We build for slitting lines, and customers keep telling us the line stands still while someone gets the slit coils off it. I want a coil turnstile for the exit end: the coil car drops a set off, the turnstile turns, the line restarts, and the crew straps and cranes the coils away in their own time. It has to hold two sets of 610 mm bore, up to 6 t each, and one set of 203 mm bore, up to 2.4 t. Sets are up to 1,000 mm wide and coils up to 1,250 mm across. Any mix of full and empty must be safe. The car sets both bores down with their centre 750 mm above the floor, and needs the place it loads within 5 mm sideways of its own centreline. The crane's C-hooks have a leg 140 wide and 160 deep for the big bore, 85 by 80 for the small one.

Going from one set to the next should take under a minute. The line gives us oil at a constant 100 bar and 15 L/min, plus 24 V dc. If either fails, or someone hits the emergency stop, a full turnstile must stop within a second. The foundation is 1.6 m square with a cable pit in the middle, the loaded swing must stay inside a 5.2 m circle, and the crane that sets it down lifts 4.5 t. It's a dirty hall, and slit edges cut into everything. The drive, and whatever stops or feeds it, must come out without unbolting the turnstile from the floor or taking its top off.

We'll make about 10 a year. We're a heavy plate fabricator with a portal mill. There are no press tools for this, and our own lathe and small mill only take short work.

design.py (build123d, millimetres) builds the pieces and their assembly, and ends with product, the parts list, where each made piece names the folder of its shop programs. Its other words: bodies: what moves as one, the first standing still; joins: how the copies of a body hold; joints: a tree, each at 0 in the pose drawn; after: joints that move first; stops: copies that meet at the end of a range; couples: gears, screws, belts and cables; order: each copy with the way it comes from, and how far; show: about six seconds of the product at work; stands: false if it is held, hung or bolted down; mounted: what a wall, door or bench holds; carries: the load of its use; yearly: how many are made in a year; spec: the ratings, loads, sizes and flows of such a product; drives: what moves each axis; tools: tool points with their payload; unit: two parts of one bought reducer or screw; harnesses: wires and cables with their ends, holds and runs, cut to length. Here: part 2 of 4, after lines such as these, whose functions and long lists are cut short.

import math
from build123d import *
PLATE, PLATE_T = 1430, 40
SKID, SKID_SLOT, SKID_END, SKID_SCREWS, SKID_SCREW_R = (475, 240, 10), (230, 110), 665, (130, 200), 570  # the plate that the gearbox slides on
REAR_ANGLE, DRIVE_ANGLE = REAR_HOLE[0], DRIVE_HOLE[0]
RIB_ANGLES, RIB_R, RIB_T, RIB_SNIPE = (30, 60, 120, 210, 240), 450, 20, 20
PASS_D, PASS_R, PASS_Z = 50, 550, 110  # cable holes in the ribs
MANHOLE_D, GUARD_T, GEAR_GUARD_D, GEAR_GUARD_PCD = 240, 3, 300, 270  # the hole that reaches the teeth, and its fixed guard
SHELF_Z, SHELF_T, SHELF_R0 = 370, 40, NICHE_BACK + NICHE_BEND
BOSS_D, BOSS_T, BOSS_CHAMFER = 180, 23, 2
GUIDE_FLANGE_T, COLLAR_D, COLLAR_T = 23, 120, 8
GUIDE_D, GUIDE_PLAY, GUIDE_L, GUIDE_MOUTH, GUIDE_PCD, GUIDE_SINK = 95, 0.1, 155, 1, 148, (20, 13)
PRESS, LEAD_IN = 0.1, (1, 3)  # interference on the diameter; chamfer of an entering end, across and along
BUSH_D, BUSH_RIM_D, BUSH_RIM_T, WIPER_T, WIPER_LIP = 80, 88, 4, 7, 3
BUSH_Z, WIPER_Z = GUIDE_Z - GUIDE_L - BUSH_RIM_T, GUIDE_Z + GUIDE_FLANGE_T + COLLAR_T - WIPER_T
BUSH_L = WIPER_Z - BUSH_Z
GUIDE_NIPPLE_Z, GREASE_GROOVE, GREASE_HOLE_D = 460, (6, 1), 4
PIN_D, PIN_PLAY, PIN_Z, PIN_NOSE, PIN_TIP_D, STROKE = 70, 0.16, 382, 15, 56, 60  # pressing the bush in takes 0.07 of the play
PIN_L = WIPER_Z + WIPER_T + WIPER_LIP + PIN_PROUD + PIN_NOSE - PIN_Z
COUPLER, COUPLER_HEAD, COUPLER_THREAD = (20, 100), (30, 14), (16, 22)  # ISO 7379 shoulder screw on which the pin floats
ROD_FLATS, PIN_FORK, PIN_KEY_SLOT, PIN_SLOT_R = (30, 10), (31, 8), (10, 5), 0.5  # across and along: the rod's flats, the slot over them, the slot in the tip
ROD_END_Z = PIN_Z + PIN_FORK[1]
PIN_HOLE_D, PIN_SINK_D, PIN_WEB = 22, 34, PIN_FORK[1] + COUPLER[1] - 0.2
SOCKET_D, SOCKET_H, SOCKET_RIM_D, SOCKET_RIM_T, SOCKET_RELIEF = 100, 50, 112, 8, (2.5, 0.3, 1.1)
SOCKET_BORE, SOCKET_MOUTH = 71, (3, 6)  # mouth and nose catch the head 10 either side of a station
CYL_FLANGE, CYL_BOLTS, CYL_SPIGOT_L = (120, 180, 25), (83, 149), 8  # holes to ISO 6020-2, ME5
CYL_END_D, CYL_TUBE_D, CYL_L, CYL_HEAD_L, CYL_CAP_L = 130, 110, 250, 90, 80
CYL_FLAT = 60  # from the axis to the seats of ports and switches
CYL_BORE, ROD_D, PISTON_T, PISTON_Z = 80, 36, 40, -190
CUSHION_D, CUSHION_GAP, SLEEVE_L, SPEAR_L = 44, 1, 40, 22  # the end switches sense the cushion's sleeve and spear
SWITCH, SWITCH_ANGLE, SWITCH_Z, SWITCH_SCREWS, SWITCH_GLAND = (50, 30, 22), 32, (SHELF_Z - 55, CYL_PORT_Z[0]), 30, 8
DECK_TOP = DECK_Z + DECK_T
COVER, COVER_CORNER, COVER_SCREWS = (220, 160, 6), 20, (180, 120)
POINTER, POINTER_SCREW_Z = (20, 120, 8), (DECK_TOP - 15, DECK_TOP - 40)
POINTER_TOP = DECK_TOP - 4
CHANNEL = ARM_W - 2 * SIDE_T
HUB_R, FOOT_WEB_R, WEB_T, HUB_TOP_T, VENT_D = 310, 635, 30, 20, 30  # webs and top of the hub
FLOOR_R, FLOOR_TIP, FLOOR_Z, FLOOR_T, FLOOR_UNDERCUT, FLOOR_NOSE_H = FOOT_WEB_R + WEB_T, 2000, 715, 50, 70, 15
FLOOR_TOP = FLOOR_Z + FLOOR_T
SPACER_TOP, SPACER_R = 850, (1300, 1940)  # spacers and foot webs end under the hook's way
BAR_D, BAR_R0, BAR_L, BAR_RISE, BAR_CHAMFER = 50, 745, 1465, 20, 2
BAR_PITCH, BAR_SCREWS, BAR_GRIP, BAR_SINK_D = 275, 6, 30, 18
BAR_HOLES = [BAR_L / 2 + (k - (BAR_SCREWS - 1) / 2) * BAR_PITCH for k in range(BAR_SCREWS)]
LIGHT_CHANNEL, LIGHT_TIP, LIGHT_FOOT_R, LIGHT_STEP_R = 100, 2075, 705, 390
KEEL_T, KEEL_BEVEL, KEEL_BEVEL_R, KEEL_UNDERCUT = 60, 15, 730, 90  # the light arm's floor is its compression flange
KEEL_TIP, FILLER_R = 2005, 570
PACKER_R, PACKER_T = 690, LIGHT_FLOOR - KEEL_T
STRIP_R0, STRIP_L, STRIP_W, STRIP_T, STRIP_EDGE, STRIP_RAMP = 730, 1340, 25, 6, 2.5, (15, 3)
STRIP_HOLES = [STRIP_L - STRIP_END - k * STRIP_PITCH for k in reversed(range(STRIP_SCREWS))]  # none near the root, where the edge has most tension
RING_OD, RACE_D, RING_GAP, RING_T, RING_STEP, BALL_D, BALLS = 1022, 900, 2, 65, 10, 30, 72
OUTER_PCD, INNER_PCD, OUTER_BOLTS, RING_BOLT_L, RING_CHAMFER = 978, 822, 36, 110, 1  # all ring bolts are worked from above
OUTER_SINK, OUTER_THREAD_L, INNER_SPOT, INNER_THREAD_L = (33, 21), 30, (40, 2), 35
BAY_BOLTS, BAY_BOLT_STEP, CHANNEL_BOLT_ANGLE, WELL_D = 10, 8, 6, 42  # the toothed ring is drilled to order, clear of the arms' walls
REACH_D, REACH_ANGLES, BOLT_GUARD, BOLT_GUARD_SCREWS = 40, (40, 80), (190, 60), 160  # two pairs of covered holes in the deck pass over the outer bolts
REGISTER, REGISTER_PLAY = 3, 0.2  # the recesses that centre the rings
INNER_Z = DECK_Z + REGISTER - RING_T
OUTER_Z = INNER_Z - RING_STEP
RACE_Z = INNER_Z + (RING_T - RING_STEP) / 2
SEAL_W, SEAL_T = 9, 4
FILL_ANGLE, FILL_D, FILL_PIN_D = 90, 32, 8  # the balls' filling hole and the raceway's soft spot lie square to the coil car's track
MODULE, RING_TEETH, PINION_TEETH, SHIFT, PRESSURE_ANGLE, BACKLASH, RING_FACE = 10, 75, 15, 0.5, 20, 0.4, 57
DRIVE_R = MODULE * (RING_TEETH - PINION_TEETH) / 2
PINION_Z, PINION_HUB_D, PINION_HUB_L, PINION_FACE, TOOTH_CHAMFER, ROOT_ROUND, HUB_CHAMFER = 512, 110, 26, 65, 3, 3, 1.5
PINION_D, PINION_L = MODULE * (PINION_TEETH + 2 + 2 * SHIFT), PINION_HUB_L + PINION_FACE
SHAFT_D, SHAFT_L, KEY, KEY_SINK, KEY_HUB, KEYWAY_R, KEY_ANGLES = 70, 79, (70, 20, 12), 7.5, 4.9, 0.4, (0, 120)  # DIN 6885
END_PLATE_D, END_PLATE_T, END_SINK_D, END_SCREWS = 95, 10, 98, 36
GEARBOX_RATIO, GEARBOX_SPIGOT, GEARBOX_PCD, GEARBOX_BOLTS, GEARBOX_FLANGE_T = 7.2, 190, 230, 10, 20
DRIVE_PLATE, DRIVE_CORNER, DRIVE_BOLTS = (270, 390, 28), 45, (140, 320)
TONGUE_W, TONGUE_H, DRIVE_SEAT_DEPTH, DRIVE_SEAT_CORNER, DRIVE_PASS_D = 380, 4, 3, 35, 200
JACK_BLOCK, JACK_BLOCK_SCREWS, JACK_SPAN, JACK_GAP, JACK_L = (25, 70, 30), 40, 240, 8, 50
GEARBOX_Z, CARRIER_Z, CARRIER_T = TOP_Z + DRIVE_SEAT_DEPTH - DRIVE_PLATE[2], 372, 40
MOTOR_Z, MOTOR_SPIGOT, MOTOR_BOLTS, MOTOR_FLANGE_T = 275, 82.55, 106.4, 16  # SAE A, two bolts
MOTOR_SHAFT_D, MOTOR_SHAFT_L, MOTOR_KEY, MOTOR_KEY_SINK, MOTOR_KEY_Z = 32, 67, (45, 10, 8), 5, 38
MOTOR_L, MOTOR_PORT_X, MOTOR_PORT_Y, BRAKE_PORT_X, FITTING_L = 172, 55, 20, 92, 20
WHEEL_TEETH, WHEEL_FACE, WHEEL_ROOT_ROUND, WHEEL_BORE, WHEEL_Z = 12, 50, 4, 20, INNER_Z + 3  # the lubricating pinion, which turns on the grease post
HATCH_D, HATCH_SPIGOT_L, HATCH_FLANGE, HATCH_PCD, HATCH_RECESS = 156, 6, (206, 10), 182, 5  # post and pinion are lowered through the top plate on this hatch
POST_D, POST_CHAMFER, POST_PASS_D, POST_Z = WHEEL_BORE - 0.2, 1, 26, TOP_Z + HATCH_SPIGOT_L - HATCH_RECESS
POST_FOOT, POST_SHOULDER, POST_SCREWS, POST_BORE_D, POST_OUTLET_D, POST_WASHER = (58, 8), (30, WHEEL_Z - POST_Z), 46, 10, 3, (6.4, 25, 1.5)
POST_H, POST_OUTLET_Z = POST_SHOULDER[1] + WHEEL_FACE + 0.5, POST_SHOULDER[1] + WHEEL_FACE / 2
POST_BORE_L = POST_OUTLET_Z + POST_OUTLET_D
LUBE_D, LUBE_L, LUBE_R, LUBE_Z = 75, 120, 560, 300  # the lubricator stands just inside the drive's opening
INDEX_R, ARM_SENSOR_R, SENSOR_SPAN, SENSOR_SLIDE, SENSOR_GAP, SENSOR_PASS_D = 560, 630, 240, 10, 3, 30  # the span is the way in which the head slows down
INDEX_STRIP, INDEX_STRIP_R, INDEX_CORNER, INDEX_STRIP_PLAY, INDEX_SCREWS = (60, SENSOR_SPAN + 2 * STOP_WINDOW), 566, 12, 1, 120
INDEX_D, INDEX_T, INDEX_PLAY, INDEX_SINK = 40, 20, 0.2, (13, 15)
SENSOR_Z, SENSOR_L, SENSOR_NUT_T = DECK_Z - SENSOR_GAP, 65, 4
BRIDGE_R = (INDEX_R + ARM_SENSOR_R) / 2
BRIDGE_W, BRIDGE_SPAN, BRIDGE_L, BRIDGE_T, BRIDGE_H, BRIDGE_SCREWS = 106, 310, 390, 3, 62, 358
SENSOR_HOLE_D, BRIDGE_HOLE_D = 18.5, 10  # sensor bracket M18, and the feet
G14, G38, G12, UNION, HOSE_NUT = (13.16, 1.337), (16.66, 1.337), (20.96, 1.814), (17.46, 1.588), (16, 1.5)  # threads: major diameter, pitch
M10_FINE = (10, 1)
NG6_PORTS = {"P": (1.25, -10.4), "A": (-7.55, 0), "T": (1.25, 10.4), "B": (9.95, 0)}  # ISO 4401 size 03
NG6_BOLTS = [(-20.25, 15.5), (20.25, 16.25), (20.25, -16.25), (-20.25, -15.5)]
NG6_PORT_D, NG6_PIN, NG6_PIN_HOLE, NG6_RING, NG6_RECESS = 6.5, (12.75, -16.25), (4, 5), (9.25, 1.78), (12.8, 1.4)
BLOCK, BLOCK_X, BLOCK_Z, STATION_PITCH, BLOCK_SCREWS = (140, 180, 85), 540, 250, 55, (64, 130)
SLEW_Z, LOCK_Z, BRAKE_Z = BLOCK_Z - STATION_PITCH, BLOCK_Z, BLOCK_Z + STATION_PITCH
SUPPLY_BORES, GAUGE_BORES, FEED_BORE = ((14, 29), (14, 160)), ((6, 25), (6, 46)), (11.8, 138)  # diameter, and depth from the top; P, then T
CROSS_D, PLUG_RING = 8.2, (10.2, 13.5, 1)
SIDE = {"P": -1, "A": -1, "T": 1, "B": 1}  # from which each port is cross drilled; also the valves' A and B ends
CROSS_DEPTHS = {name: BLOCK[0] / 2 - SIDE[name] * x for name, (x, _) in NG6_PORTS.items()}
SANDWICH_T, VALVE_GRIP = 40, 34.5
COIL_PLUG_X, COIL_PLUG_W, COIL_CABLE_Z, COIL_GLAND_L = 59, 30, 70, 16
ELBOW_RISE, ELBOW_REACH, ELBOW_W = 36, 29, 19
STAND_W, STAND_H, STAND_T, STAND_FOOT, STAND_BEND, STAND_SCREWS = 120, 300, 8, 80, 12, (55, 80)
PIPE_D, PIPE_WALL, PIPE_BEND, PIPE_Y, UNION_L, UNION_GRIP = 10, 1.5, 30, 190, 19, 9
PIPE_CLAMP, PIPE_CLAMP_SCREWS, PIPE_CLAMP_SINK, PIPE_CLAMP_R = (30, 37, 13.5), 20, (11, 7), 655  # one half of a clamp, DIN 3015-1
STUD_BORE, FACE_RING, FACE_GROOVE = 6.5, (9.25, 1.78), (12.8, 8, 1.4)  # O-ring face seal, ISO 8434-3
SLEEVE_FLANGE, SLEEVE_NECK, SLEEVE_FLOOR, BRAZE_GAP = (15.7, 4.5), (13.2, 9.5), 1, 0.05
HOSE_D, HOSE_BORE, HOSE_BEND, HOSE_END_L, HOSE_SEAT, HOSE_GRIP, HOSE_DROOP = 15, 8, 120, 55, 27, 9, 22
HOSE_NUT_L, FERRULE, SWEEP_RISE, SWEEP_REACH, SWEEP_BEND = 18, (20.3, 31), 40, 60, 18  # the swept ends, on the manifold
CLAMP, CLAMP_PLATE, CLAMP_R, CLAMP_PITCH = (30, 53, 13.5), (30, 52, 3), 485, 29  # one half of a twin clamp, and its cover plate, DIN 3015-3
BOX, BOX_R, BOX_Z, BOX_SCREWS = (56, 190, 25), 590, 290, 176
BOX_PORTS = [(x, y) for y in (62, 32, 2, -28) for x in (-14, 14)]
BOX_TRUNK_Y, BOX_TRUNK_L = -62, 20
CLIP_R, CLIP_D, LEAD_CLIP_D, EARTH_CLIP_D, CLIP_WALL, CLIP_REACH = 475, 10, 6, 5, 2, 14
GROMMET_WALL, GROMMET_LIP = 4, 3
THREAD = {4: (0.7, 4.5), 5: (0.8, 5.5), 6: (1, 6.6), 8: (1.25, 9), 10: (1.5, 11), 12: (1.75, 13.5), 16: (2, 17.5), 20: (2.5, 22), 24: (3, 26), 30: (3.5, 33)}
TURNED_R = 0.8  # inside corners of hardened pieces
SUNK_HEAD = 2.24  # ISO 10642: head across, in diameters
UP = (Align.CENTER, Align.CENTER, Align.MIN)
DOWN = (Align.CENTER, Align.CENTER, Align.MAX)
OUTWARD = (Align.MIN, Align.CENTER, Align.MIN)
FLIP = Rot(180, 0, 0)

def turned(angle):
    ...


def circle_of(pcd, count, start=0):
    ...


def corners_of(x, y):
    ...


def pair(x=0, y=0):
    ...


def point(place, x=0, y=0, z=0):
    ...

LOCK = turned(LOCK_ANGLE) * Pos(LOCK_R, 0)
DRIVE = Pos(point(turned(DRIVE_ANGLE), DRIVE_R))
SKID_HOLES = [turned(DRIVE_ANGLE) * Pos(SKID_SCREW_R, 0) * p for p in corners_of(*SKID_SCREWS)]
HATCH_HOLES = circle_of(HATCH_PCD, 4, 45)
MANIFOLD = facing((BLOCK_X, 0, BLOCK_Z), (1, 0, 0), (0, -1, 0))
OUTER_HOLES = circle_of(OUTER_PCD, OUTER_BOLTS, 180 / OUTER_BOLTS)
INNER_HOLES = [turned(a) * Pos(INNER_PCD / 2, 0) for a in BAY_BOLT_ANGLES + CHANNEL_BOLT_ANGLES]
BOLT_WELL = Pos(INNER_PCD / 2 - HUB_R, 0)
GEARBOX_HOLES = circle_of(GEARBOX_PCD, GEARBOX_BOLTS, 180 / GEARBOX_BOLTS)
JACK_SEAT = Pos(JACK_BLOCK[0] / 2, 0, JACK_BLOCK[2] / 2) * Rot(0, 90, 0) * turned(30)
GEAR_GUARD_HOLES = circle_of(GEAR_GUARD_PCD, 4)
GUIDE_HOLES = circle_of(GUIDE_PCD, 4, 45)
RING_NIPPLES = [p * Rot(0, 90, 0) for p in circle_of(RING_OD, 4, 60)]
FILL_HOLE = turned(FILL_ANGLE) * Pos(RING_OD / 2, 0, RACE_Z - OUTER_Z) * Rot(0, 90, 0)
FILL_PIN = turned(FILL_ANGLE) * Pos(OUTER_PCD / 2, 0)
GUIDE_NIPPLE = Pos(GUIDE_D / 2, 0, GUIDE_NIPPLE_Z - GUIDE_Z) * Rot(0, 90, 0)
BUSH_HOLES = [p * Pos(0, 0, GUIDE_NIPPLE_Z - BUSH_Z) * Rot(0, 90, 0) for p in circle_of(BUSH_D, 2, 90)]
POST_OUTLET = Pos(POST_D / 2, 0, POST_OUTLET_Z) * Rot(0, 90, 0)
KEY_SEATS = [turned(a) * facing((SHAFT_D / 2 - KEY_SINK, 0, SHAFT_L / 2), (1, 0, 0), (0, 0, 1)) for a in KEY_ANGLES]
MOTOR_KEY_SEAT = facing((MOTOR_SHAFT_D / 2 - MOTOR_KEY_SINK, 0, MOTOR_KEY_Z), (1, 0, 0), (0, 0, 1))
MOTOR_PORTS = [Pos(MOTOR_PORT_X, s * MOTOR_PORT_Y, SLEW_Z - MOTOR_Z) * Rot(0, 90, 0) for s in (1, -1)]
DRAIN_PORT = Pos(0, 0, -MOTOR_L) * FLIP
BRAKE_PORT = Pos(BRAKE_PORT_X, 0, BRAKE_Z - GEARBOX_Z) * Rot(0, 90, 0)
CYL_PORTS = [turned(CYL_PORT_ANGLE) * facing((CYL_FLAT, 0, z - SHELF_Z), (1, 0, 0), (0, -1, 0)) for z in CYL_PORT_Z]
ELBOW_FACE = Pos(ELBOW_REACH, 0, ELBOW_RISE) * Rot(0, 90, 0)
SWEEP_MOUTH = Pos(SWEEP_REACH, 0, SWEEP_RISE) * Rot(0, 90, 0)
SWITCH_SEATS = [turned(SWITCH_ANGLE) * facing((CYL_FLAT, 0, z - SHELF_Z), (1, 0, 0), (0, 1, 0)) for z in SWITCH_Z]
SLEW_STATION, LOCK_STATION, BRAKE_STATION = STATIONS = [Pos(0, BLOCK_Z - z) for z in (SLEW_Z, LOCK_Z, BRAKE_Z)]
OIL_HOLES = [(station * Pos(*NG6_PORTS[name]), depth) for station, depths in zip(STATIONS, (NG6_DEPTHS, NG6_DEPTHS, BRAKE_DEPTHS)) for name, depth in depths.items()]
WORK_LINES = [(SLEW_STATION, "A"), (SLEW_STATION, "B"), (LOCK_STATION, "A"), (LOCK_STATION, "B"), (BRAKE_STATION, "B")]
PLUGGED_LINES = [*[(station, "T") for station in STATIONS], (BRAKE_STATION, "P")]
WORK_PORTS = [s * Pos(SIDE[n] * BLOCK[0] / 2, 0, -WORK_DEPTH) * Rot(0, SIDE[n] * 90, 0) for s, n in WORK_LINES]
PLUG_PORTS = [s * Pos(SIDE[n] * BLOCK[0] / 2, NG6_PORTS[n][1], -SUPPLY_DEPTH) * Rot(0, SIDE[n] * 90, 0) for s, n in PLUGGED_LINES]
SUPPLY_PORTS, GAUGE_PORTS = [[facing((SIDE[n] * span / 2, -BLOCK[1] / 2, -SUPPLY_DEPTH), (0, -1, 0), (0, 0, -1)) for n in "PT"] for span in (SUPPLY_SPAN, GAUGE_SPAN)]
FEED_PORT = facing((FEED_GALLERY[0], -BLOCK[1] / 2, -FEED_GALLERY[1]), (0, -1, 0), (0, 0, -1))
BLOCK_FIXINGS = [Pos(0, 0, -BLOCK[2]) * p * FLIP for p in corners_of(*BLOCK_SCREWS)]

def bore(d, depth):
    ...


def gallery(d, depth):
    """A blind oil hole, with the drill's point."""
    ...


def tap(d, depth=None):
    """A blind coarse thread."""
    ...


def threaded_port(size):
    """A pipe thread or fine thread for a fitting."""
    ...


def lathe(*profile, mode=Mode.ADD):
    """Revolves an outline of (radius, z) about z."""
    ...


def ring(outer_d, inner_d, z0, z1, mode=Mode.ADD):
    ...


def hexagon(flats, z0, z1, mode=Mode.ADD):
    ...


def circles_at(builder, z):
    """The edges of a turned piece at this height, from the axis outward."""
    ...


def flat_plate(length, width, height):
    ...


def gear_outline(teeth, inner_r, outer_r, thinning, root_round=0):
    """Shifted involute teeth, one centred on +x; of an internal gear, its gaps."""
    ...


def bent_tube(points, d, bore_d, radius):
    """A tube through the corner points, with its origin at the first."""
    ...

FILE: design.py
def make_foot_web():
    return flat_plate(WEB_T, CHANNEL, SPACER_TOP - DECK_TOP)


def make_arm_spacer():
    return flat_plate(WEB_T, CHANNEL, SPACER_TOP - FLOOR_TOP)


def welled_plate(length, height):
    """A layer of the light arm's foot, with the well in which one ring bolt sits."""
    with BuildPart() as plate:
        Box(length, LIGHT_CHANNEL, height, align=OUTWARD)
        with Locations(BOLT_WELL):
            Hole(WELL_D / 2)
    return plate.part


def make_packer():
    return welled_plate(PACKER_R - HUB_R, PACKER_T)


def make_filler():
    return welled_plate(FILLER_R - HUB_R, KEEL_T)


def channel_floor(length, width, thickness, undercut):
    """Welded between an arm's walls and proud of their lower edges; its nose is undercut like theirs."""
    with BuildPart() as floor:
        with BuildSketch(Plane.XZ):
            Polygon((0, 0), (length - undercut, 0), (length, thickness - FLOOR_NOSE_H), (length, thickness), (0, thickness), align=None)
        extrude(amount=width / 2, both=True)
    return floor.part


def make_arm_floor():
    return channel_floor(FLOOR_TIP - FLOOR_R, CHANNEL, FLOOR_T, FLOOR_UNDERCUT)


def make_keel():
    length, half = KEEL_TIP - HUB_R, LIGHT_CHANNEL / 2
    with BuildPart() as keel:
        add(channel_floor(length, LIGHT_CHANNEL, KEEL_T, KEEL_UNDERCUT))
        with BuildSketch(Plane.YZ.offset(KEEL_BEVEL_R - HUB_R)):
            Polygon((half - KEEL_BEVEL, 0), (half, 0), (half, KEEL_BEVEL), align=None)
            mirror(about=Plane.YZ)
        extrude(amount=length, dir=(1, 0, 0), mode=Mode.SUBTRACT)
        with Locations(BOLT_WELL):
            Hole(WELL_D / 2)
    return keel.part


# ---- Pieces screwed or pressed to the head
def make_contact_bar():
    with BuildPart() as bar:
        with BuildSketch(Plane.YZ):
            with Locations((0, BAR_RISE)):
                Circle(BAR_D / 2)
        extrude(amount=BAR_L)
        chamfer(bar.edges().filter_by(GeomType.CIRCLE), BAR_CHAMFER)
        split(bisect_by=Plane.XY)
        with Locations(*[(x, 0, BAR_GRIP) for x in BAR_HOLES]):
            bore(THREAD[10][1], BAR_GRIP)
            Cylinder(BAR_SINK_D / 2, BAR_D, align=UP, mode=Mode.SUBTRACT)
    return bar.part


def countersunk(d):
    CounterSinkHole(THREAD[d][1] / 2, SUNK_HEAD * d / 2, counter_sink_angle=90)


def make_wear_strip():
    ramp_l, ramp_h = STRIP_RAMP
    with BuildPart() as strip:
        with BuildSketch(Plane.YZ):
            RectangleRounded(STRIP_W, STRIP_T, STRIP_EDGE, align=(Align.CENTER, Align.MIN))
        extrude(amount=STRIP_L)
        with BuildSketch(Plane.XZ):  # lead-in for the coil's bore
            Polygon((STRIP_L - ramp_l, STRIP_T), (STRIP_L, STRIP_T - ramp_h), (STRIP_L, STRIP_T), align=None)
        extrude(amount=STRIP_W, both=True, mode=Mode.SUBTRACT)
        with Locations(*[(x, 0, STRIP_T) for x in STRIP_HOLES]):
            countersunk(6)
    return strip.part


def make_lock_socket():
    """Pressed into the deck from below; its rim takes the thrust of the pin's nose. The bore is straight, so no blow drives the pin back."""
    seat, rim, (across, along), (width, depth, ramp) = (SOCKET_D + PRESS) / 2, SOCKET_RIM_D / 2, LEAD_IN, SOCKET_RELIEF
    r, (flare, mouth) = SOCKET_BORE / 2, SOCKET_MOUTH
    relief = [(seat - depth, SOCKET_RIM_T), (seat - depth, SOCKET_RIM_T + width - ramp), (seat, SOCKET_RIM_T + width)]  # DIN 509 E
    with BuildPart() as socket:
        lathe((r, mouth), (r + flare, 0), (rim, 0), (rim, SOCKET_RIM_T), *relief, (seat, SOCKET_H - along), (seat - across, SOCKET_H), (r, SOCKET_H))
        fillet(circles_at(socket, SOCKET_RIM_T)[0], TURNED_R)
    return socket.part


def make_socket_cover():
    with BuildPart() as cover:
        with BuildSketch():
            RectangleRounded(*COVER[:2], COVER_CORNER)
        extrude(amount=COVER[2])
        with Locations((0, 0, COVER[2])), Locations(*corners_of(*COVER_SCREWS)):
            countersunk(6)
    return cover.part


def make_pointer():
    width, length, thickness = POINTER
    with BuildPart() as pointer:
        with BuildSketch():
            Polygon((width / 2, 0), (-width / 2, 0), (-width / 2, width - length), (-2, -length), (2, -length), (width / 2, width - length), align=None)
            with Locations(*[(0, z - POINTER_TOP) for z in POINTER_SCREW_Z]):
                Circle(THREAD[6][1] / 2, mode=Mode.SUBTRACT)
        extrude(amount=thickness)
    return pointer.part


def make_index_strip():
    """One unbroken window in the steel for each station: over one sensor it asks for creep, over both for the stop.
    It is flush with the deck, so that it sweeps past nothing; its screws lie beyond the sensors' range."""
    with BuildPart() as strip:
        with BuildSketch():
            RectangleRounded(*[size - INDEX_STRIP_PLAY for size in INDEX_STRIP], INDEX_CORNER)
        extrude(amount=-INDEX_T)
        with Locations(*pair(y=INDEX_SCREWS)):
            CounterBoreHole(THREAD[6][1] / 2, INDEX_SINK[0] / 2, INDEX_SINK[1])
    return strip.part


def make_index_plug():
    """Marks the light arm's station, on a track of its own."""
    with BuildPart() as plug:
        Cylinder((INDEX_D - INDEX_PLAY) / 2, INDEX_T, align=DOWN)
        CounterBoreHole(THREAD[6][1] / 2, INDEX_SINK[0] / 2, INDEX_SINK[1])
    return plug.part


# ---- Slewing ring
def raceway(z):
    with Locations((0, 0, z)):
        Torus(RACE_D / 2, BALL_D / 2 + 0.05, mode=Mode.SUBTRACT)


def plugged_race(mode):
    """The outer raceway is ground with its filling plug pinned in place; mode keeps the ring or the plug."""
    ring(RING_OD, RACE_D + RING_GAP, 0, RING_T)
    raceway(RACE_Z - OUTER_Z)
    with Locations(FILL_PIN):
        Hole(FILL_PIN_D / 2)
    with Locations(FILL_HOLE):
        Cylinder(FILL_D / 2, RING_OD - RACE_D, align=DOWN, mode=mode)


def make_filling_plug():
    with BuildPart() as plug:
        plugged_race(Mode.INTERSECT)
    return plug.part


def make_plug_pin():
    with BuildPart() as pin:
        Cylinder(FILL_PIN_D / 2, RING_T, align=UP)
        chamfer(pin.edges().filter_by(GeomType.CIRCLE), 1)
    return pin.part


def make_outer_ring():
    with BuildPart() as outer:
        plugged_race(Mode.SUBTRACT)
        chamfer(circles_at(outer, 0)[-1], RING_CHAMFER)
        with Locations((0, 0, RING_T)), Locations(*OUTER_HOLES):
            CounterBoreHole(THREAD[20][1] / 2, OUTER_SINK[0] / 2, OUTER_SINK[1])
        with Locations((0, 0, RACE_Z - OUTER_Z)), Locations(*RING_NIPPLES):
            bore(10, 10)
            bore(5, (RING_OD - RACE_D) / 2)
    return outer.part


def make_toothed_ring():
    pitch_r = MODULE * RING_TEETH / 2
    tip_r, root_r = pitch_r - MODULE * (1 - SHIFT), pitch_r + MODULE * (1.25 + SHIFT)
    with BuildPart() as inner:
        Cylinder((RACE_D - RING_GAP) / 2, RING_T, align=UP)
        chamfer(circles_at(inner, RING_T), RING_CHAMFER)
        raceway(RACE_Z - INNER_Z)
        with Locations((0, 0, RING_T)):
            bore(2 * root_r + 3, RING_T - RING_FACE)
            with Locations(*INNER_HOLES):
                bore(THREAD[20][1], RING_T - INNER_THREAD_L)
                bore(20, RING_T)
        extrude(gear_outline(RING_TEETH, tip_r, root_r, -BACKLASH / 2), amount=RING_FACE, dir=(0, 0, 1), mode=Mode.SUBTRACT)
    return inner.part


def make_ball_row():
    with BuildPart() as row:
        ring(RACE_D + 1.2, RACE_D - 1.2, -8, 8)  # cage band
        with PolarLocations(RACE_D / 2, BALLS, 180 / BALLS):
            Sphere(BALL_D / 2)
    return row.part


def make_upper_seal():
    r = (RACE_D - RING_GAP) / 2
    with BuildPart() as seal:
        lathe((r, 1.5), (r + SEAL_W - 2, 0), (r + SEAL_W, 0), (r + 3, SEAL_T), (r, SEAL_T))
    return seal.part


def make_lower_seal():
    r = (RACE_D + RING_GAP) / 2
    with BuildPart() as seal:
        lathe((r, -1.5), (r - SEAL_W + 2, 0), (r - SEAL_W, 0), (r - 3, -SEAL_T), (r, -SEAL_T))
    return seal.part


# ---- Slew drive
def make_parallel_key(length, width, height):
    with BuildPart() as key:
        with BuildSketch():
            SlotOverall(length, width)
        extrude(amount=height)
    return key.part


def make_pinion():
    tip, hub, r = PINION_D / 2, PINION_HUB_D / 2, SHAFT_D / 2
    teeth = gear_outline(PINION_TEETH, tip - 2.25 * MODULE, tip + 1, BACKLASH / 2, ROOT_ROUND)
    with BuildPart() as pinion:
        lathe((r, 0), (hub, 0), (hub, PINION_HUB_L), (tip, PINION_HUB_L), (tip, PINION_L), (r, PINION_L))
        chamfer(pinion.edges().filter_by(GeomType.CIRCLE).group_by(SortBy.RADIUS)[-1], TOOTH_CHAMFER)
        chamfer(pinion.edges().group_by(Axis.Z)[0], HUB_CHAMFER)
        with Locations((0, 0, PINION_L)):
            bore(END_SINK_D, END_PLATE_T)
        fillet([circles_at(pinion, PINION_HUB_L)[0], circles_at(pinion, PINION_L - END_PLATE_T)[-1]], TURNED_R)
        extrude(teeth, amount=PINION_L, dir=(0, 0, 1), mode=Mode.INTERSECT)
        with BuildSketch():  # keyed hub 70, DIN 6885
            with Locations(*map(turned, KEY_ANGLES)):
                RectangleRounded(r + KEY_HUB, KEY[1], KEYWAY_R, align=(Align.MIN, Align.CENTER))
        extrude(amount=PINION_L, mode=Mode.SUBTRACT)
    return pinion.part


def make_end_plate():
    with BuildPart() as plate:
        Cylinder(END_PLATE_D / 2, END_PLATE_T, align=UP)
        with Locations((0, 0, END_PLATE_T)), Locations(*pair(y=END_SCREWS)):
            countersunk(10)
    return plate.part


def make_drive_plate():
    """Carries the gearbox. It has 1 of play each way on its bolts; two jack screws push it along its tongue, into mesh, to set the backlash."""
    length, width, thickness = DRIVE_PLATE
    with BuildPart() as plate:
        with BuildSketch() as outline:
            Rectangle(length, width)
            chamfer(outline.vertices(), DRIVE_CORNER)
        extrude(amount=thickness)
        with Locations((0, 0, thickness)), Locations(*pair(y=width)):
            Box(length, width - TONGUE_W, TONGUE_H, align=DOWN, mode=Mode.SUBTRACT)
        Hole(GEARBOX_SPIGOT / 2)
        with Locations(*GEARBOX_HOLES):
            Hole(12 / 2)
        with Locations(*corners_of(*DRIVE_BOLTS)):
            Hole(THREAD[20][1] / 2)
    return plate.part


def make_jack_block():
    with BuildPart() as block:
        Box(*JACK_BLOCK, align=UP)
        with Locations(*pair(y=JACK_BLOCK_SCREWS)):
            Hole(THREAD[10][1] / 2)
        with Locations(JACK_SEAT):
            bore(12, JACK_BLOCK[0])
    return block.part


def make_gear_guard():
    with BuildPart() as guard:
        Cylinder(GEAR_GUARD_D / 2, GUARD_T, align=UP)
        with Locations(*GEAR_GUARD_HOLES):
            Hole(THREAD[8][1] / 2)
    return guard.part


def make_bolt_guard():
    with BuildPart() as guard:
        with BuildSketch():
            SlotOverall(*BOLT_GUARD)
        extrude(amount=GUARD_T)
        with Locations(*pair(x=BOLT_GUARD_SCREWS)):
            Hole(THREAD[8][1] / 2)
    return guard.part


def make_skid_plate():
    """Bridges the pit under the drive; the motor sinks into its slot to clear the gearbox."""
    length, width, thickness = SKID
    with BuildPart() as plate:
        with BuildSketch():
            with Locations(turned(DRIVE_ANGLE)):
                with Locations((SKID_END - length / 2, 0)):
                    RectangleRounded(length, width, thickness)
                with Locations((DRIVE_R + (SKID_SLOT[0] - SKID_SLOT[1]) / 2, 0)):
                    SlotOverall(*SKID_SLOT, mode=Mode.SUBTRACT)
        extrude(amount=thickness)
        with Locations((0, 0, thickness)), Locations(*SKID_HOLES):
            countersunk(8)
    return plate.part


def make_grease_hatch():
    """Screwed up under the top plate. Its spigot and the recess for the post's foot keep the lubricating pinion in mesh."""
    (flange_d, flange_t), r = HATCH_FLANGE, (HATCH_D - REGISTER_PLAY) / 2
    with BuildPart() as hatch:
        lathe((0, -flange_t), (flange_d / 2, -flange_t), (flange_d / 2, 0), (r, 0), (r, HATCH_SPIGOT_L), (0, HATCH_SPIGOT_L))
        chamfer(circles_at(hatch, HATCH_SPIGOT_L), POST_CHAMFER)
        with Locations((0, 0, HATCH_SPIGOT_L)):
            CounterBoreHole(POST_PASS_D / 2, (POST_FOOT[0] + REGISTER_PLAY) / 2, HATCH_RECESS)
        with Locations(*pair(y=POST_SCREWS)):
            Hole(6 / 2)
        with Locations(*HATCH_HOLES):
            Hole(THREAD[8][1] / 2)
    return hatch.part


def make_grease_post():
    """The lubricating pinion's axle: its outlet faces the mesh, and feeds each channel of the pinion in turn."""
    (foot_d, foot_t), (shoulder_d, shoulder_h) = POST_FOOT, POST_SHOULDER
    with BuildPart() as post:
        lathe((0, 0), (foot_d / 2, 0), (foot_d / 2, foot_t), (shoulder_d / 2, foot_t), (shoulder_d / 2, shoulder_h), (POST_D / 2, shoulder_h), (POST_D / 2, POST_H), (0, POST_H))
        chamfer([*circles_at(post, 0), *circles_at(post, POST_H)], POST_CHAMFER)
        with Locations(FLIP):
            threaded_port(G14)
            bore(POST_BORE_D, POST_BORE_L)
        with Locations(POST_OUTLET):
            bore(POST_OUTLET_D, POST_D / 2)
        with Locations((0, 0, POST_H)):
            tap(6)
        with Locations(*pair(y=POST_SCREWS)):
            Hole(THREAD[6][1] / 2)
    return post.part


def make_lubricating_pinion():
    tip = MODULE * (WHEEL_TEETH / 2 + 1 + SHIFT)
    with BuildPart() as wheel:
        extrude(gear_outline(WHEEL_TEETH, tip - 2.25 * MODULE, tip, BACKLASH / 2, WHEEL_ROOT_ROUND), amount=WHEEL_FACE, dir=(0, 0, 1))
        Hole(WHEEL_BORE / 2)
        with Locations(*[p * Pos(0, 0, WHEEL_FACE / 2) * Rot(0, 90, 0) for p in circle_of(2 * tip, WHEEL_TEETH, 180 / WHEEL_TEETH)]):
            bore(POST_OUTLET_D, tip - WHEEL_BORE / 2 + 1)  # a grease channel to each gap
    return wheel.part


def make_lubricator():
    r = LUBE_D / 2
    with BuildPart() as lubricator:
        Cylinder(G14[0] / 2, 9, align=DOWN)
        hexagon(21, 0, 10)
        lathe((0, 10), (12, 10), (r - 2, 30), (r - 2, 80), (r, 80), (r, LUBE_L - 4), (r - 4, LUBE_L), (0, LUBE_L))
        bore(5, 9)
    return lubricator.part


def make_gearbox_case():
    """From the top: spigot with the output bearings, flange, planetary stage, spring-applied brake."""
    foot, neck, spigot = MOTOR_Z - GEARBOX_Z, PINION_Z - GEARBOX_Z - 4, GEARBOX_SPIGOT / 2 - 0.03
    floor = CARRIER_Z - GEARBOX_Z - 1
    roof = floor + CARRIER_T + 2
    with BuildPart() as case:
        lathe((0, foot), (80, foot), (85, foot + 5), (85, floor - 30), (100, floor - 20), (100, -GEARBOX_FLANGE_T), (130, -GEARBOX_FLANGE_T), (130, 0),
              (spigot, 0), (spigot, 26), (70, neck), (0, neck))
        with Locations(BRAKE_PORT):
            Cylinder(15, 15, align=DOWN)
            bore(G14[0], 13)
            bore(5, 30)
        with Locations(*[Pos(-100, 0, z) * Rot(0, -90, 0) for z in (-40, -80)]):  # oil level and drain plugs
            hexagon(17, -3, 6)
        lathe((0, foot), (MOTOR_SPIGOT / 2, foot), (MOTOR_SPIGOT / 2, foot + 8), (25.05, foot + 8), (25.05, floor), (76, floor), (76, roof),
              (42.55, roof), (42.55, neck), (0, neck), mode=Mode.SUBTRACT)
        with Locations(*GEARBOX_HOLES):
            bore(THREAD[12][1], GEARBOX_FLANGE_T)
        with Locations(Pos(0, 0, foot) * FLIP), Locations(*pair(y=MOTOR_BOLTS)):
            tap(12, 26)
    return case.part


def make_gearbox_output():
    carrier = CARRIER_Z + CARRIER_T - PINION_Z
    r = SHAFT_D / 2 - 0.01
    with BuildPart() as shaft:
        lathe((0, carrier - CARRIER_T), (75, carrier - CARRIER_T), (75, carrier), (42.5, carrier), (42.5, 0), (r, 0), (r, SHAFT_L - 2), (r - 2, SHAFT_L), (0, SHAFT_L))
        with Locations(*KEY_SEATS):
            add(make_parallel_key(*KEY), mode=Mode.SUBTRACT)
        with Locations((0, 0, SHAFT_L)), Locations(*pair(y=END_SCREWS)):
            tap(10, 22)
    return shaft.part


def make_gearbox_input():
    floor = MOTOR_SHAFT_L + 3
    with BuildPart() as sleeve:
        lathe((MOTOR_SHAFT_D / 2, 9), (25, 9), (25, 96.5), (0, 96.5), (0, floor), (MOTOR_SHAFT_D / 2, floor))
        Box(MOTOR_SHAFT_D / 2 + 3.3, MOTOR_KEY[1], floor, align=OUTWARD, mode=Mode.SUBTRACT)
    return sleeve.part


def make_motor_case():
    with BuildPart() as case:
        with BuildSketch():
            Ellipse(50, 68)
        extrude(amount=-MOTOR_FLANGE_T)
        lathe((0, -MOTOR_L), (44, -MOTOR_L), (48, 4 - MOTOR_L), (48, -60), (40, -50), (40, 0), (MOTOR_SPIGOT / 2 - 0.03, 0), (MOTOR_SPIGOT / 2 - 0.03, 6.4), (0, 6.4))
        with Locations((0, 0, SLEW_Z - MOTOR_Z - 22)):
            Box(MOTOR_PORT_X, 76, 44, align=OUTWARD)
        with Locations((0, 0, -MOTOR_FLANGE_T)), Locations(*pair(y=MOTOR_BOLTS)):  # room for the flange screws
            bore(22, 160)
        with PolarLocations(34, 7):
            hexagon(13, -MOTOR_L - 6, -MOTOR_L)
        with Locations(*pair(y=MOTOR_BOLTS)):
            bore(THREAD[12][1], MOTOR_FLANGE_T)
        with Locations((0, 0, 6.4)):
            bore(36.1, 107)
        with Locations(DRAIN_PORT):  # keeps pressure off the shaft seal, which faces the brake
            bore(G14[0], 13)
            bore(5, 72)
        with Locations(*MOTOR_PORTS):
            bore(G12[0], 15)
            bore(8, 30)
    return case.part


def make_motor_shaft():
    r = MOTOR_SHAFT_D / 2 - 0.01
    with BuildPart() as shaft:
        lathe((0, -100), (18, -100), (18, 9), (r, 9), (r, MOTOR_SHAFT_L - 1), (r - 1, MOTOR_SHAFT_L), (0, MOTOR_SHAFT_L))
        with Locations(MOTOR_KEY_SEAT):
            add(make_parallel_key(*MOTOR_KEY), mode=Mode.SUBTRACT)
    return shaft.part


# ---- Lock
def make_lock_guide():
    """Its bore is plain, so a worn bush is drawn down into the niche while the guide stays under the deck."""
    r, top, edge, (across, along) = (GUIDE_D - GUIDE_PLAY) / 2, GUIDE_FLANGE_T + COLLAR_T, BOSS_CHAMFER, LEAD_IN
    rim, collar = BOSS_D / 2, COLLAR_D / 2
    with BuildPart() as guide:
        lathe((0, -GUIDE_L), (r - across, -GUIDE_L), (r, along - GUIDE_L), (r, 0), (rim - edge, 0), (rim, edge), (rim, GUIDE_FLANGE_T - edge), (rim - edge, GUIDE_FLANGE_T),
              (collar, GUIDE_FLANGE_T), (collar, top - edge), (collar - edge, top), (0, top))
        Hole(BUSH_D / 2)
        chamfer(circles_at(guide, -GUIDE_L)[0], GUIDE_MOUTH)
        with Locations((0, 0, GUIDE_FLANGE_T)), Locations(*GUIDE_HOLES):
            CounterBoreHole(THREAD[12][1] / 2, GUIDE_SINK[0] / 2, GUIDE_SINK[1])
        with Locations(GUIDE_NIPPLE):
            threaded_port(M10_FINE)
    return guide.part


def make_lock_bush():
    """Pressed in from below up to its rim; the wiper stands on its end. Two holes lead grease to the inner groove, which the pin always covers."""
    r, feed, (across, along), (width, depth) = (BUSH_D + PRESS) / 2, GUIDE_NIPPLE_Z - BUSH_Z, LEAD_IN, GREASE_GROOVE
    with BuildPart() as bush:
        lathe((PIN_D / 2, 0), (r, 0), (r, BUSH_L - along), (r - across, BUSH_L), (PIN_D / 2 + across, BUSH_L), (PIN_D / 2, BUSH_L - along))
        ring(BUSH_RIM_D, PIN_D, 0, BUSH_RIM_T)
        for d in (PIN_D, BUSH_D):
            ring(d + 2 * depth, d - 2 * depth, feed - width / 2, feed + width / 2, Mode.SUBTRACT)
        with Locations(*BUSH_HOLES):
            bore(GREASE_HOLE_D, BUSH_D - PIN_D)
    return bush.part


def make_wiper():
    r, lip = (PIN_D - PIN_PLAY) / 2, WIPER_T + WIPER_LIP
    with BuildPart() as wiper:
        lathe((r + 2, 0), (BUSH_D / 2, 0), (BUSH_D / 2, WIPER_T), (r + 2, WIPER_T), (r + 1, lip), (r, lip), (r, WIPER_T))
    return wiper.part


def make_lock_pin():
    """The rod pushes in its fork and the coupling screw pulls on its web; side loads stay in the bush.
    While that screw is turned, a key in the tip's slot holds the pin, and the fork holds the rod by its flats."""
    r, (across, along) = (PIN_D - PIN_PLAY) / 2, LEAD_IN
    with BuildPart() as pin:
        lathe((0, 0), (r - across, 0), (r, along), (r, PIN_L - PIN_NOSE), (PIN_TIP_D / 2, PIN_L), (0, PIN_L))
        with Locations((0, 0, PIN_L)):
            CounterBoreHole(PIN_HOLE_D / 2, PIN_SINK_D / 2, PIN_L - PIN_WEB)
        fillet(circles_at(pin, PIN_WEB)[-1], TURNED_R)
        with BuildSketch(Plane.YZ):
            for z, (width, depth) in ((0, PIN_FORK), (PIN_L, PIN_KEY_SLOT)):
                with Locations((0, z)):
                    RectangleRounded(width, 2 * depth, PIN_SLOT_R)
        extrude(amount=PIN_D, both=True, mode=Mode.SUBTRACT)
    return pin.part

def make_cylinder_case():
    end, tube = CYL_END_D / 2, CYL_TUBE_D / 2
    cap = CYL_CAP_L - CYL_L
    floor, roof, cushion = PISTON_Z - SPEAR_L - 2, PISTON_Z + PISTON_T + STROKE, CUSHION_D / 2 + CUSHION_GAP
    gland = roof + SLEEVE_L + 2
    with BuildPart() as case:
        lathe((0, -CYL_L), (end - 4, -CYL_L), (end, 4 - CYL_L), (end, cap - 3), (tube, cap), (tube, -CYL_HEAD_L), (end, 3 - CYL_HEAD_L), (end, -CYL_FLANGE[2]), (0, -CYL_FLANGE[2]))
        with Locations(*CYL_PORTS, *SWITCH_SEATS):
            Box(56, 56, 10, align=UP, mode=Mode.SUBTRACT)
        Box(*CYL_FLANGE, align=DOWN)
        Cylinder((GUIDE_D - GUIDE_PLAY) / 2, CYL_SPIGOT_L, align=UP)
        with Locations(*corners_of(*CYL_BOLTS)):
            bore(THREAD[16][1], CYL_FLANGE[2])
        lathe((0, floor), (cushion, floor), (cushion, PISTON_Z), (CYL_BORE / 2, PISTON_Z), (CYL_BORE / 2, roof), (cushion, roof), (cushion, gland),
              (ROD_D / 2, gland), (ROD_D / 2, CYL_SPIGOT_L), (0, CYL_SPIGOT_L), mode=Mode.SUBTRACT)
        with Locations(*CYL_PORTS):
            bore(G12[0], 15)
            bore(8, CYL_FLAT)
        with Locations(*SWITCH_SEATS):
            bore(12, CYL_FLAT)
            with Locations(*pair(x=SWITCH_SCREWS)):
                tap(5, 10)
    return case.part


def make_cylinder_rod():
    end, crown = ROD_END_Z - SHELF_Z, PISTON_Z + PISTON_T
    r, cushion, piston = ROD_D / 2 - 0.03, CUSHION_D / 2, CYL_BORE / 2 - 0.03
    with BuildPart() as rod:
        lathe((0, PISTON_Z - SPEAR_L), (cushion, PISTON_Z - SPEAR_L), (cushion, PISTON_Z), (piston, PISTON_Z), (piston, crown),
              (cushion, crown), (cushion, crown + SLEEVE_L), (r, crown + SLEEVE_L), (r, end), (0, end))
        with Locations((0, 0, end)):
            tap(COUPLER_THREAD[0])
            with Locations(*pair(y=ROD_D)):
                Box(ROD_D, ROD_D - ROD_FLATS[0], ROD_FLATS[1], align=DOWN, mode=Mode.SUBTRACT)
    return rod.part


def make_end_switch():
    with BuildPart() as switch:
        Box(*SWITCH, align=UP)
        fillet(switch.edges().filter_by(Axis.Z), 3)
        Cylinder(5.95, CYL_FLAT - CUSHION_D / 2 - CUSHION_GAP, align=DOWN)  # probe
        with Locations(Pos(-SWITCH[0] / 2, 0, SWITCH[2] / 2) * Rot(0, -90, 0)):  # cable gland
            hexagon(13, 0, SWITCH_GLAND)
        with Locations(*pair(x=SWITCH_SCREWS)):
            Hole(THREAD[5][1] / 2)
    return switch.part


# ---- Index sensors and distributor
def make_sensor_bridge():
    t, half = BRIDGE_T, BRIDGE_SPAN / 2
    with BuildPart() as bridge:
        with BuildSketch(Plane.YZ) as hat:
            side = [(BRIDGE_L / 2, 0), (BRIDGE_L / 2, t), (half, t), (half, BRIDGE_H)]
            under = [(half - t, BRIDGE_H - t), (half - t, 0)]
            Polygon(*under, *side, *[(-y, z) for y, z in reversed(under + side)], align=None)
            for corners, radius in (((side[2], under[0]), t), ((side[3], under[1]), 2 * t)):
                fillet([hat.vertices().sort_by_distance((s * y, z))[0] for y, z in corners for s in (1, -1)], radius)
        extrude(amount=BRIDGE_W / 2, both=True)
        with BuildSketch():
            with Locations((ARM_SENSOR_R - BRIDGE_R, 0)):
                Circle(SENSOR_HOLE_D / 2)
            with Locations((INDEX_R - BRIDGE_R, 0)), Locations(*pair(y=SENSOR_SPAN)):  # the outer sensors are set in slots, with the pin home
                SlotCenterToCenter(SENSOR_SLIDE, SENSOR_HOLE_D, rotation=90)
            with Locations(*pair(y=BRIDGE_SCREWS)):
                Circle(BRIDGE_HOLE_D / 2)
        extrude(amount=BRIDGE_H, mode=Mode.SUBTRACT)
    return bridge.part


def make_index_sensor():
    with BuildPart() as sensor:
        lathe((0, 0), (9, 0), (9, -46), (8.3, -46), (8.3, -56), (6, -56), (6, -SENSOR_L), (4.8, -SENSOR_L), (4.8, 6 - SENSOR_L), (0, 6 - SENSOR_L))
        with Locations((0, 0, 0.5 - SENSOR_L)), PolarLocations(2.5, 4, 45):  # M12 pins
            Cylinder(0.5, 6, align=UP)
    return sensor.part


def make_distributor():
    with BuildPart() as box:
        Box(*BOX, align=UP)
        fillet(box.edges().filter_by(Axis.Z), 8)
        with Locations((0, 0, BOX[2])):
            with Locations(*BOX_PORTS):  # M12 sockets
                ring(12, 8, -9, 0, Mode.SUBTRACT)
            with Locations((0, BOX_TRUNK_Y)):  # M23 plug for the line's control cable
                ring(23, 19, 0, BOX_TRUNK_L)
                Cylinder(9.5, BOX_TRUNK_L / 2, align=UP)
                with Locations(Location(), *circle_of(7, 6), *circle_of(13.5, 12)):
                    Cylinder(0.5, BOX_TRUNK_L - 1, align=UP)
            with Locations(*pair(y=BOX_SCREWS)):
                CounterBoreHole(THREAD[5][1] / 2, 4.75, 5)
    return box.part


def make_cable_clip(d):
    r = d / 2 + CLIP_WALL
    with BuildPart() as clip:
        with BuildSketch(Plane.YZ):
            with Locations((-CLIP_REACH, 0)):
                Rectangle(CLIP_REACH + 6, CLIP_WALL, align=(Align.MIN, Align.MIN))
            with Locations((-CLIP_REACH, r)):
                Circle(r)
                Circle(d / 2, mode=Mode.SUBTRACT)
        extrude(amount=6, both=True)
        Hole(THREAD[5][1] / 2)
    return clip.part


def make_grommet():
    r, half = PASS_D / 2, RIB_T / 2
    side = [(r, half), (r + GROMMET_LIP, half), (r + GROMMET_LIP, half + GROMMET_LIP), (r - GROMMET_WALL, half + GROMMET_LIP)]
    with BuildPart() as grommet:
        lathe(*side, *[(x, -z) for x, z in reversed(side)])
        ends = grommet.edges().group_by(Axis.Z)
        fillet(ends[0] + ends[-1], 2)
    return grommet.part


# ---- Oil circuit
def make_manifold():
    """Three NG6 subplate faces on z = 0. The pressure gallery reaches only the brake valve; that valve's B opens the brake
    and fills the feed gallery of the slew and lock valves, so neither has oil while the brake is on.
    Supply, return and gauge ports are all in its top, in sight of the hand hole."""
    with BuildPart() as block:
        Box(*BLOCK, align=DOWN)
        with Locations(*SUPPLY_PORTS):  # G3/8 ports
            threaded_port(G38)
        for port, sizes in zip([*SUPPLY_PORTS, *GAUGE_PORTS, FEED_PORT], [*SUPPLY_BORES, *GAUGE_BORES, FEED_BORE]):
            with Locations(port):
                gallery(*sizes)
        with Locations(*GAUGE_PORTS, FEED_PORT, *WORK_PORTS):  # G1/4 ports
            threaded_port(G14)
        with Locations(*STATIONS):
            with Locations(*NG6_BOLTS):
                tap(5)
            with Locations(NG6_PIN):
                bore(*NG6_PIN_HOLE)
        for hole, depth in OIL_HOLES:
            with Locations(hole):
                gallery(NG6_PORT_D, depth)
        for port, (_, name) in zip(WORK_PORTS + PLUG_PORTS, WORK_LINES + PLUGGED_LINES):
            with Locations(port):
                bore(CROSS_D, CROSS_DEPTHS[name])
        with Locations(*PLUG_PORTS):
            threaded_port(M10_FINE)
        with Locations(*BLOCK_FIXINGS):
            tap(8)
    return block.part


def make_valve_stand():
    t = STAND_T
    with BuildPart() as stand:
        with BuildSketch(Plane.XZ) as angle:
            Polygon((-t, 0), (STAND_FOOT, 0), (STAND_FOOT, t), (0, t), (0, STAND_H), (-t, STAND_H), align=None)
            fillet(angle.vertices().sort_by_distance((0, t))[0], STAND_BEND)
            fillet(angle.vertices().sort_by_distance((-t, 0))[0], STAND_BEND + t)
        extrude(amount=STAND_W / 2, both=True)
        with BuildSketch(Plane.YZ):
            with Locations((0, BLOCK_Z - PLATE_T)), Locations(*corners_of(*BLOCK_SCREWS)):
                Circle(THREAD[8][1] / 2)
        extrude(amount=-t, mode=Mode.SUBTRACT)
        with Locations((STAND_SCREWS[0], 0, t)), Locations(*pair(y=STAND_SCREWS[1])):
            bore(THREAD[12][1], t)
    return stand.part


def make_directional_valve(glands):
    with BuildPart() as valve:
        Box(65, 46, 46, align=UP)
        ends = {end: Pos(SIDE[end] * 32.5, 0, 23) * Rot(0, SIDE[end] * 90, 0) for end in "AB"}
        with Locations(*ends.values()):
            Cylinder(16, 6, align=UP)
        for end, gland in glands.items():
            with Locations(ends[end]):
                Cylinder(22.5, 53, align=UP)
                Cylinder(16, 74, align=UP)
            with Locations((SIDE[end] * COIL_PLUG_X, 0, 41.5)):  # ISO 4400 plug
                Box(COIL_PLUG_W, COIL_PLUG_W, 42, align=UP)
                Cylinder(2.8, 44, align=UP)
            with Locations(gland):
                Cylinder(8, COIL_GLAND_L, align=UP)
                hexagon(17, COIL_GLAND_L - 6, COIL_GLAND_L)
        with Locations((0, 0, 46)), Locations(*NG6_BOLTS):
            CounterBoreHole(2.8, 4.6, 46 - VALVE_GRIP)
        with Locations(*NG6_PORTS.values()):
            Cylinder(NG6_PORT_D / 2, 14, align=UP, mode=Mode.SUBTRACT)
            Cylinder(NG6_RECESS[0] / 2, NG6_RECESS[1], align=UP, mode=Mode.SUBTRACT)
    return valve.part


def make_sandwich_valve(adjuster_sides):
    with BuildPart() as valve:
        Box(76, 46, SANDWICH_T, align=UP)
        with Locations(*[Pos(s * 38, 0, SANDWICH_T / 2) * Rot(0, s * 90, 0) for s in adjuster_sides]):
            hexagon(22, 0, 12)
            Cylinder(5.5, 45, align=UP)
        with Locations(*NG6_BOLTS):
            Hole(2.8)
        with Locations(*NG6_PORTS.values()):
            Hole(NG6_PORT_D / 2)
            Cylinder(NG6_RECESS[0] / 2, NG6_RECESS[1], align=UP, mode=Mode.SUBTRACT)
    return valve.part


def make_pipe_stud(thread, flats, length=UNION_L):
    """Straight stud with an O-ring in its face, ISO 8434-3."""
    outer_d, inner_d, depth = FACE_GROOVE
    with BuildPart() as stud:
        Cylinder(thread[0] / 2, 12, align=DOWN)
        hexagon(flats, 0, 8 + length - UNION_L)
        Cylinder(UNION[0] / 2, length, align=UP)
        Hole(STUD_BORE / 2)
        ring(outer_d, inner_d, length - depth, length, Mode.SUBTRACT)
    return stud.part


def make_pipe_elbow():
    """Adjustable stud elbow with a lock nut, and an O-ring in its face, ISO 8434-3."""
    outer_d, inner_d, depth = FACE_GROOVE
    with BuildPart() as elbow:
        Cylinder(G12[0] / 2, 12, align=DOWN)
        hexagon(27, 0, 8)
        Box(ELBOW_W, ELBOW_W, ELBOW_RISE + ELBOW_W / 2, align=UP)
        with Locations(ELBOW_FACE):
            Cylinder(UNION[0] / 2, ELBOW_REACH, align=DOWN)
            bore(STUD_BORE, ELBOW_REACH)
            ring(outer_d, inner_d, -depth, 0, Mode.SUBTRACT)
        with Locations((0, 0, ELBOW_RISE + 4)):
            bore(8, ELBOW_RISE + 16)
    return elbow.part


def make_braze_sleeve():
    """Its face seals on the stud's O-ring, and the nut draws on its flange."""
    with BuildPart() as sleeve:
        for d, length in (SLEEVE_FLANGE, SLEEVE_NECK):
            Cylinder(d / 2, length, align=UP)
        with Locations((0, 0, SLEEVE_NECK[1])):
            CounterBoreHole(STUD_BORE / 2, PIPE_D / 2 + BRAZE_GAP, SLEEVE_NECK[1] - SLEEVE_FLOOR)
    return sleeve.part


def make_union_nut():
    with BuildPart() as union:
        hexagon(22, -UNION_GRIP, 8)
        with Locations((0, 0, SLEEVE_FLANGE[1])):
            bore(UNION[0], UNION_GRIP + SLEEVE_FLANGE[1])
        Hole(SLEEVE_NECK[0] / 2 + 0.15)
    return union.part


def make_supply_stud():
    with BuildPart() as stud:
        Cylinder(G38[0] / 2, 12, align=DOWN)
        hexagon(22, 0, 8)
        Cylinder(HOSE_NUT[0] / 2, UNION_L, align=UP)
        Hole(HOSE_BORE / 2)
    return stud.part


def hose_nut_and_ferrule(mouth):
    hexagon(19, 0, HOSE_NUT_L)
    with Locations(FLIP):
        bore(HOSE_NUT[0], HOSE_GRIP)
        bore(STUD_BORE, HOSE_NUT_L)
    with Locations(mouth):
        Cylinder(FERRULE[0] / 2, FERRULE[1], align=DOWN)
        bore(HOSE_D, HOSE_END_L - HOSE_SEAT)
        bore(STUD_BORE, FERRULE[1])


def make_hose_end():
    with BuildPart() as end:
        ring(HOSE_NUT[0], STUD_BORE, HOSE_NUT_L, HOSE_SEAT)
        hose_nut_and_ferrule(Pos(0, 0, HOSE_END_L))
    return end.part


def make_swept_hose_end():
    neck = [Vector(), Vector(0, 0, SWEEP_RISE), point(SWEEP_MOUTH, z=HOSE_SEAT - HOSE_END_L)]
    with BuildPart() as end:
        add(bent_tube(neck, PIPE_D, STUD_BORE, SWEEP_BEND))
        hose_nut_and_ferrule(SWEEP_MOUTH)
    return end.part


def make_hose_fitting():
    with BuildPart() as fitting:
        Cylinder(G14[0] / 2, 9, align=DOWN)
        hexagon(17, 0, 8)
        Cylinder(7, FITTING_L, align=UP)
        Hole(2.5)
    return fitting.part


def make_hose_clamp():
    with BuildPart() as half:
        Box(*CLAMP, align=UP)
        with Locations(*pair(y=CLAMP_PITCH)):
            Cylinder(HOSE_D / 2, CLAMP[0], rotation=(0, 90, 0), mode=Mode.SUBTRACT)
        Hole(THREAD[8][1] / 2)
    return half.part


def make_pipe_clamp():
    with BuildPart() as half:
        Box(*PIPE_CLAMP, align=UP)
        Cylinder(PIPE_D / 2, PIPE_CLAMP[0], rotation=(0, 90, 0), mode=Mode.SUBTRACT)
        with Locations((0, 0, PIPE_CLAMP[2])), Locations(*pair(y=PIPE_CLAMP_SCREWS)):
            CounterBoreHole(THREAD[6][1] / 2, PIPE_CLAMP_SINK[0] / 2, PIPE_CLAMP_SINK[1])
    return half.part


def make_clamp_plate():
    with BuildPart() as plate:
        Box(*CLAMP_PLATE, align=UP)
        Hole(THREAD[8][1] / 2)
    return plate.part


def make_screw_plug():
    with BuildPart() as plug:
        Cylinder(M10_FINE[0] / 2, 8, align=DOWN)
        Cylinder(7, 3, align=UP)
        hexagon(5, -2, 3, Mode.SUBTRACT)
    return plug.part


def make_o_ring(bore_d, cord):
    with BuildPart() as seal:
        Torus((bore_d + cord) / 2, cord / 2)
    return seal.part


def make_test_coupling():
    """A gauge screws on in place of the cap, and opens the check valve."""
    with BuildPart() as coupling:
        Cylinder(G14[0] / 2, 12, align=DOWN)
        hexagon(19, 0, 8)
        lathe((0, 8), (7, 8), (7, 16), (10, 16), (10, 35), (8, 37), (0, 37))
        bore(4, 12)
    return coupling.part


def make_grease_nipple():
    with BuildPart() as nipple:
        lathe((0, -5.5), (5, -5.5), (5, 0), (3, 0), (3, 3), (2.45, 4.4), (2.45, 5.8), (3.25, 6.8), (3.25, 7.9), (1.6, 10.5), (0, 10.5))
        hexagon(11, 0, 3)
        with Locations((0, 0, 3)):
            bore(2.5, 8.5)
    return nipple.part


# Each pipe runs from a port of the manifold to the port that it serves.
VALVE_ENDS = [MANIFOLD * p for p in WORK_PORTS]
MOTOR_ENDS = [DRIVE * Pos(0, 0, MOTOR_Z) * p for p in MOTOR_PORTS]
ELBOWS = [LOCK * Pos(0, 0, SHELF_Z) * p for p in CYL_PORTS]
BRAKE_END = DRIVE * Pos(0, 0, GEARBOX_Z) * BRAKE_PORT
SERVED_PORTS = [*MOTOR_ENDS, *ELBOWS, BRAKE_END]
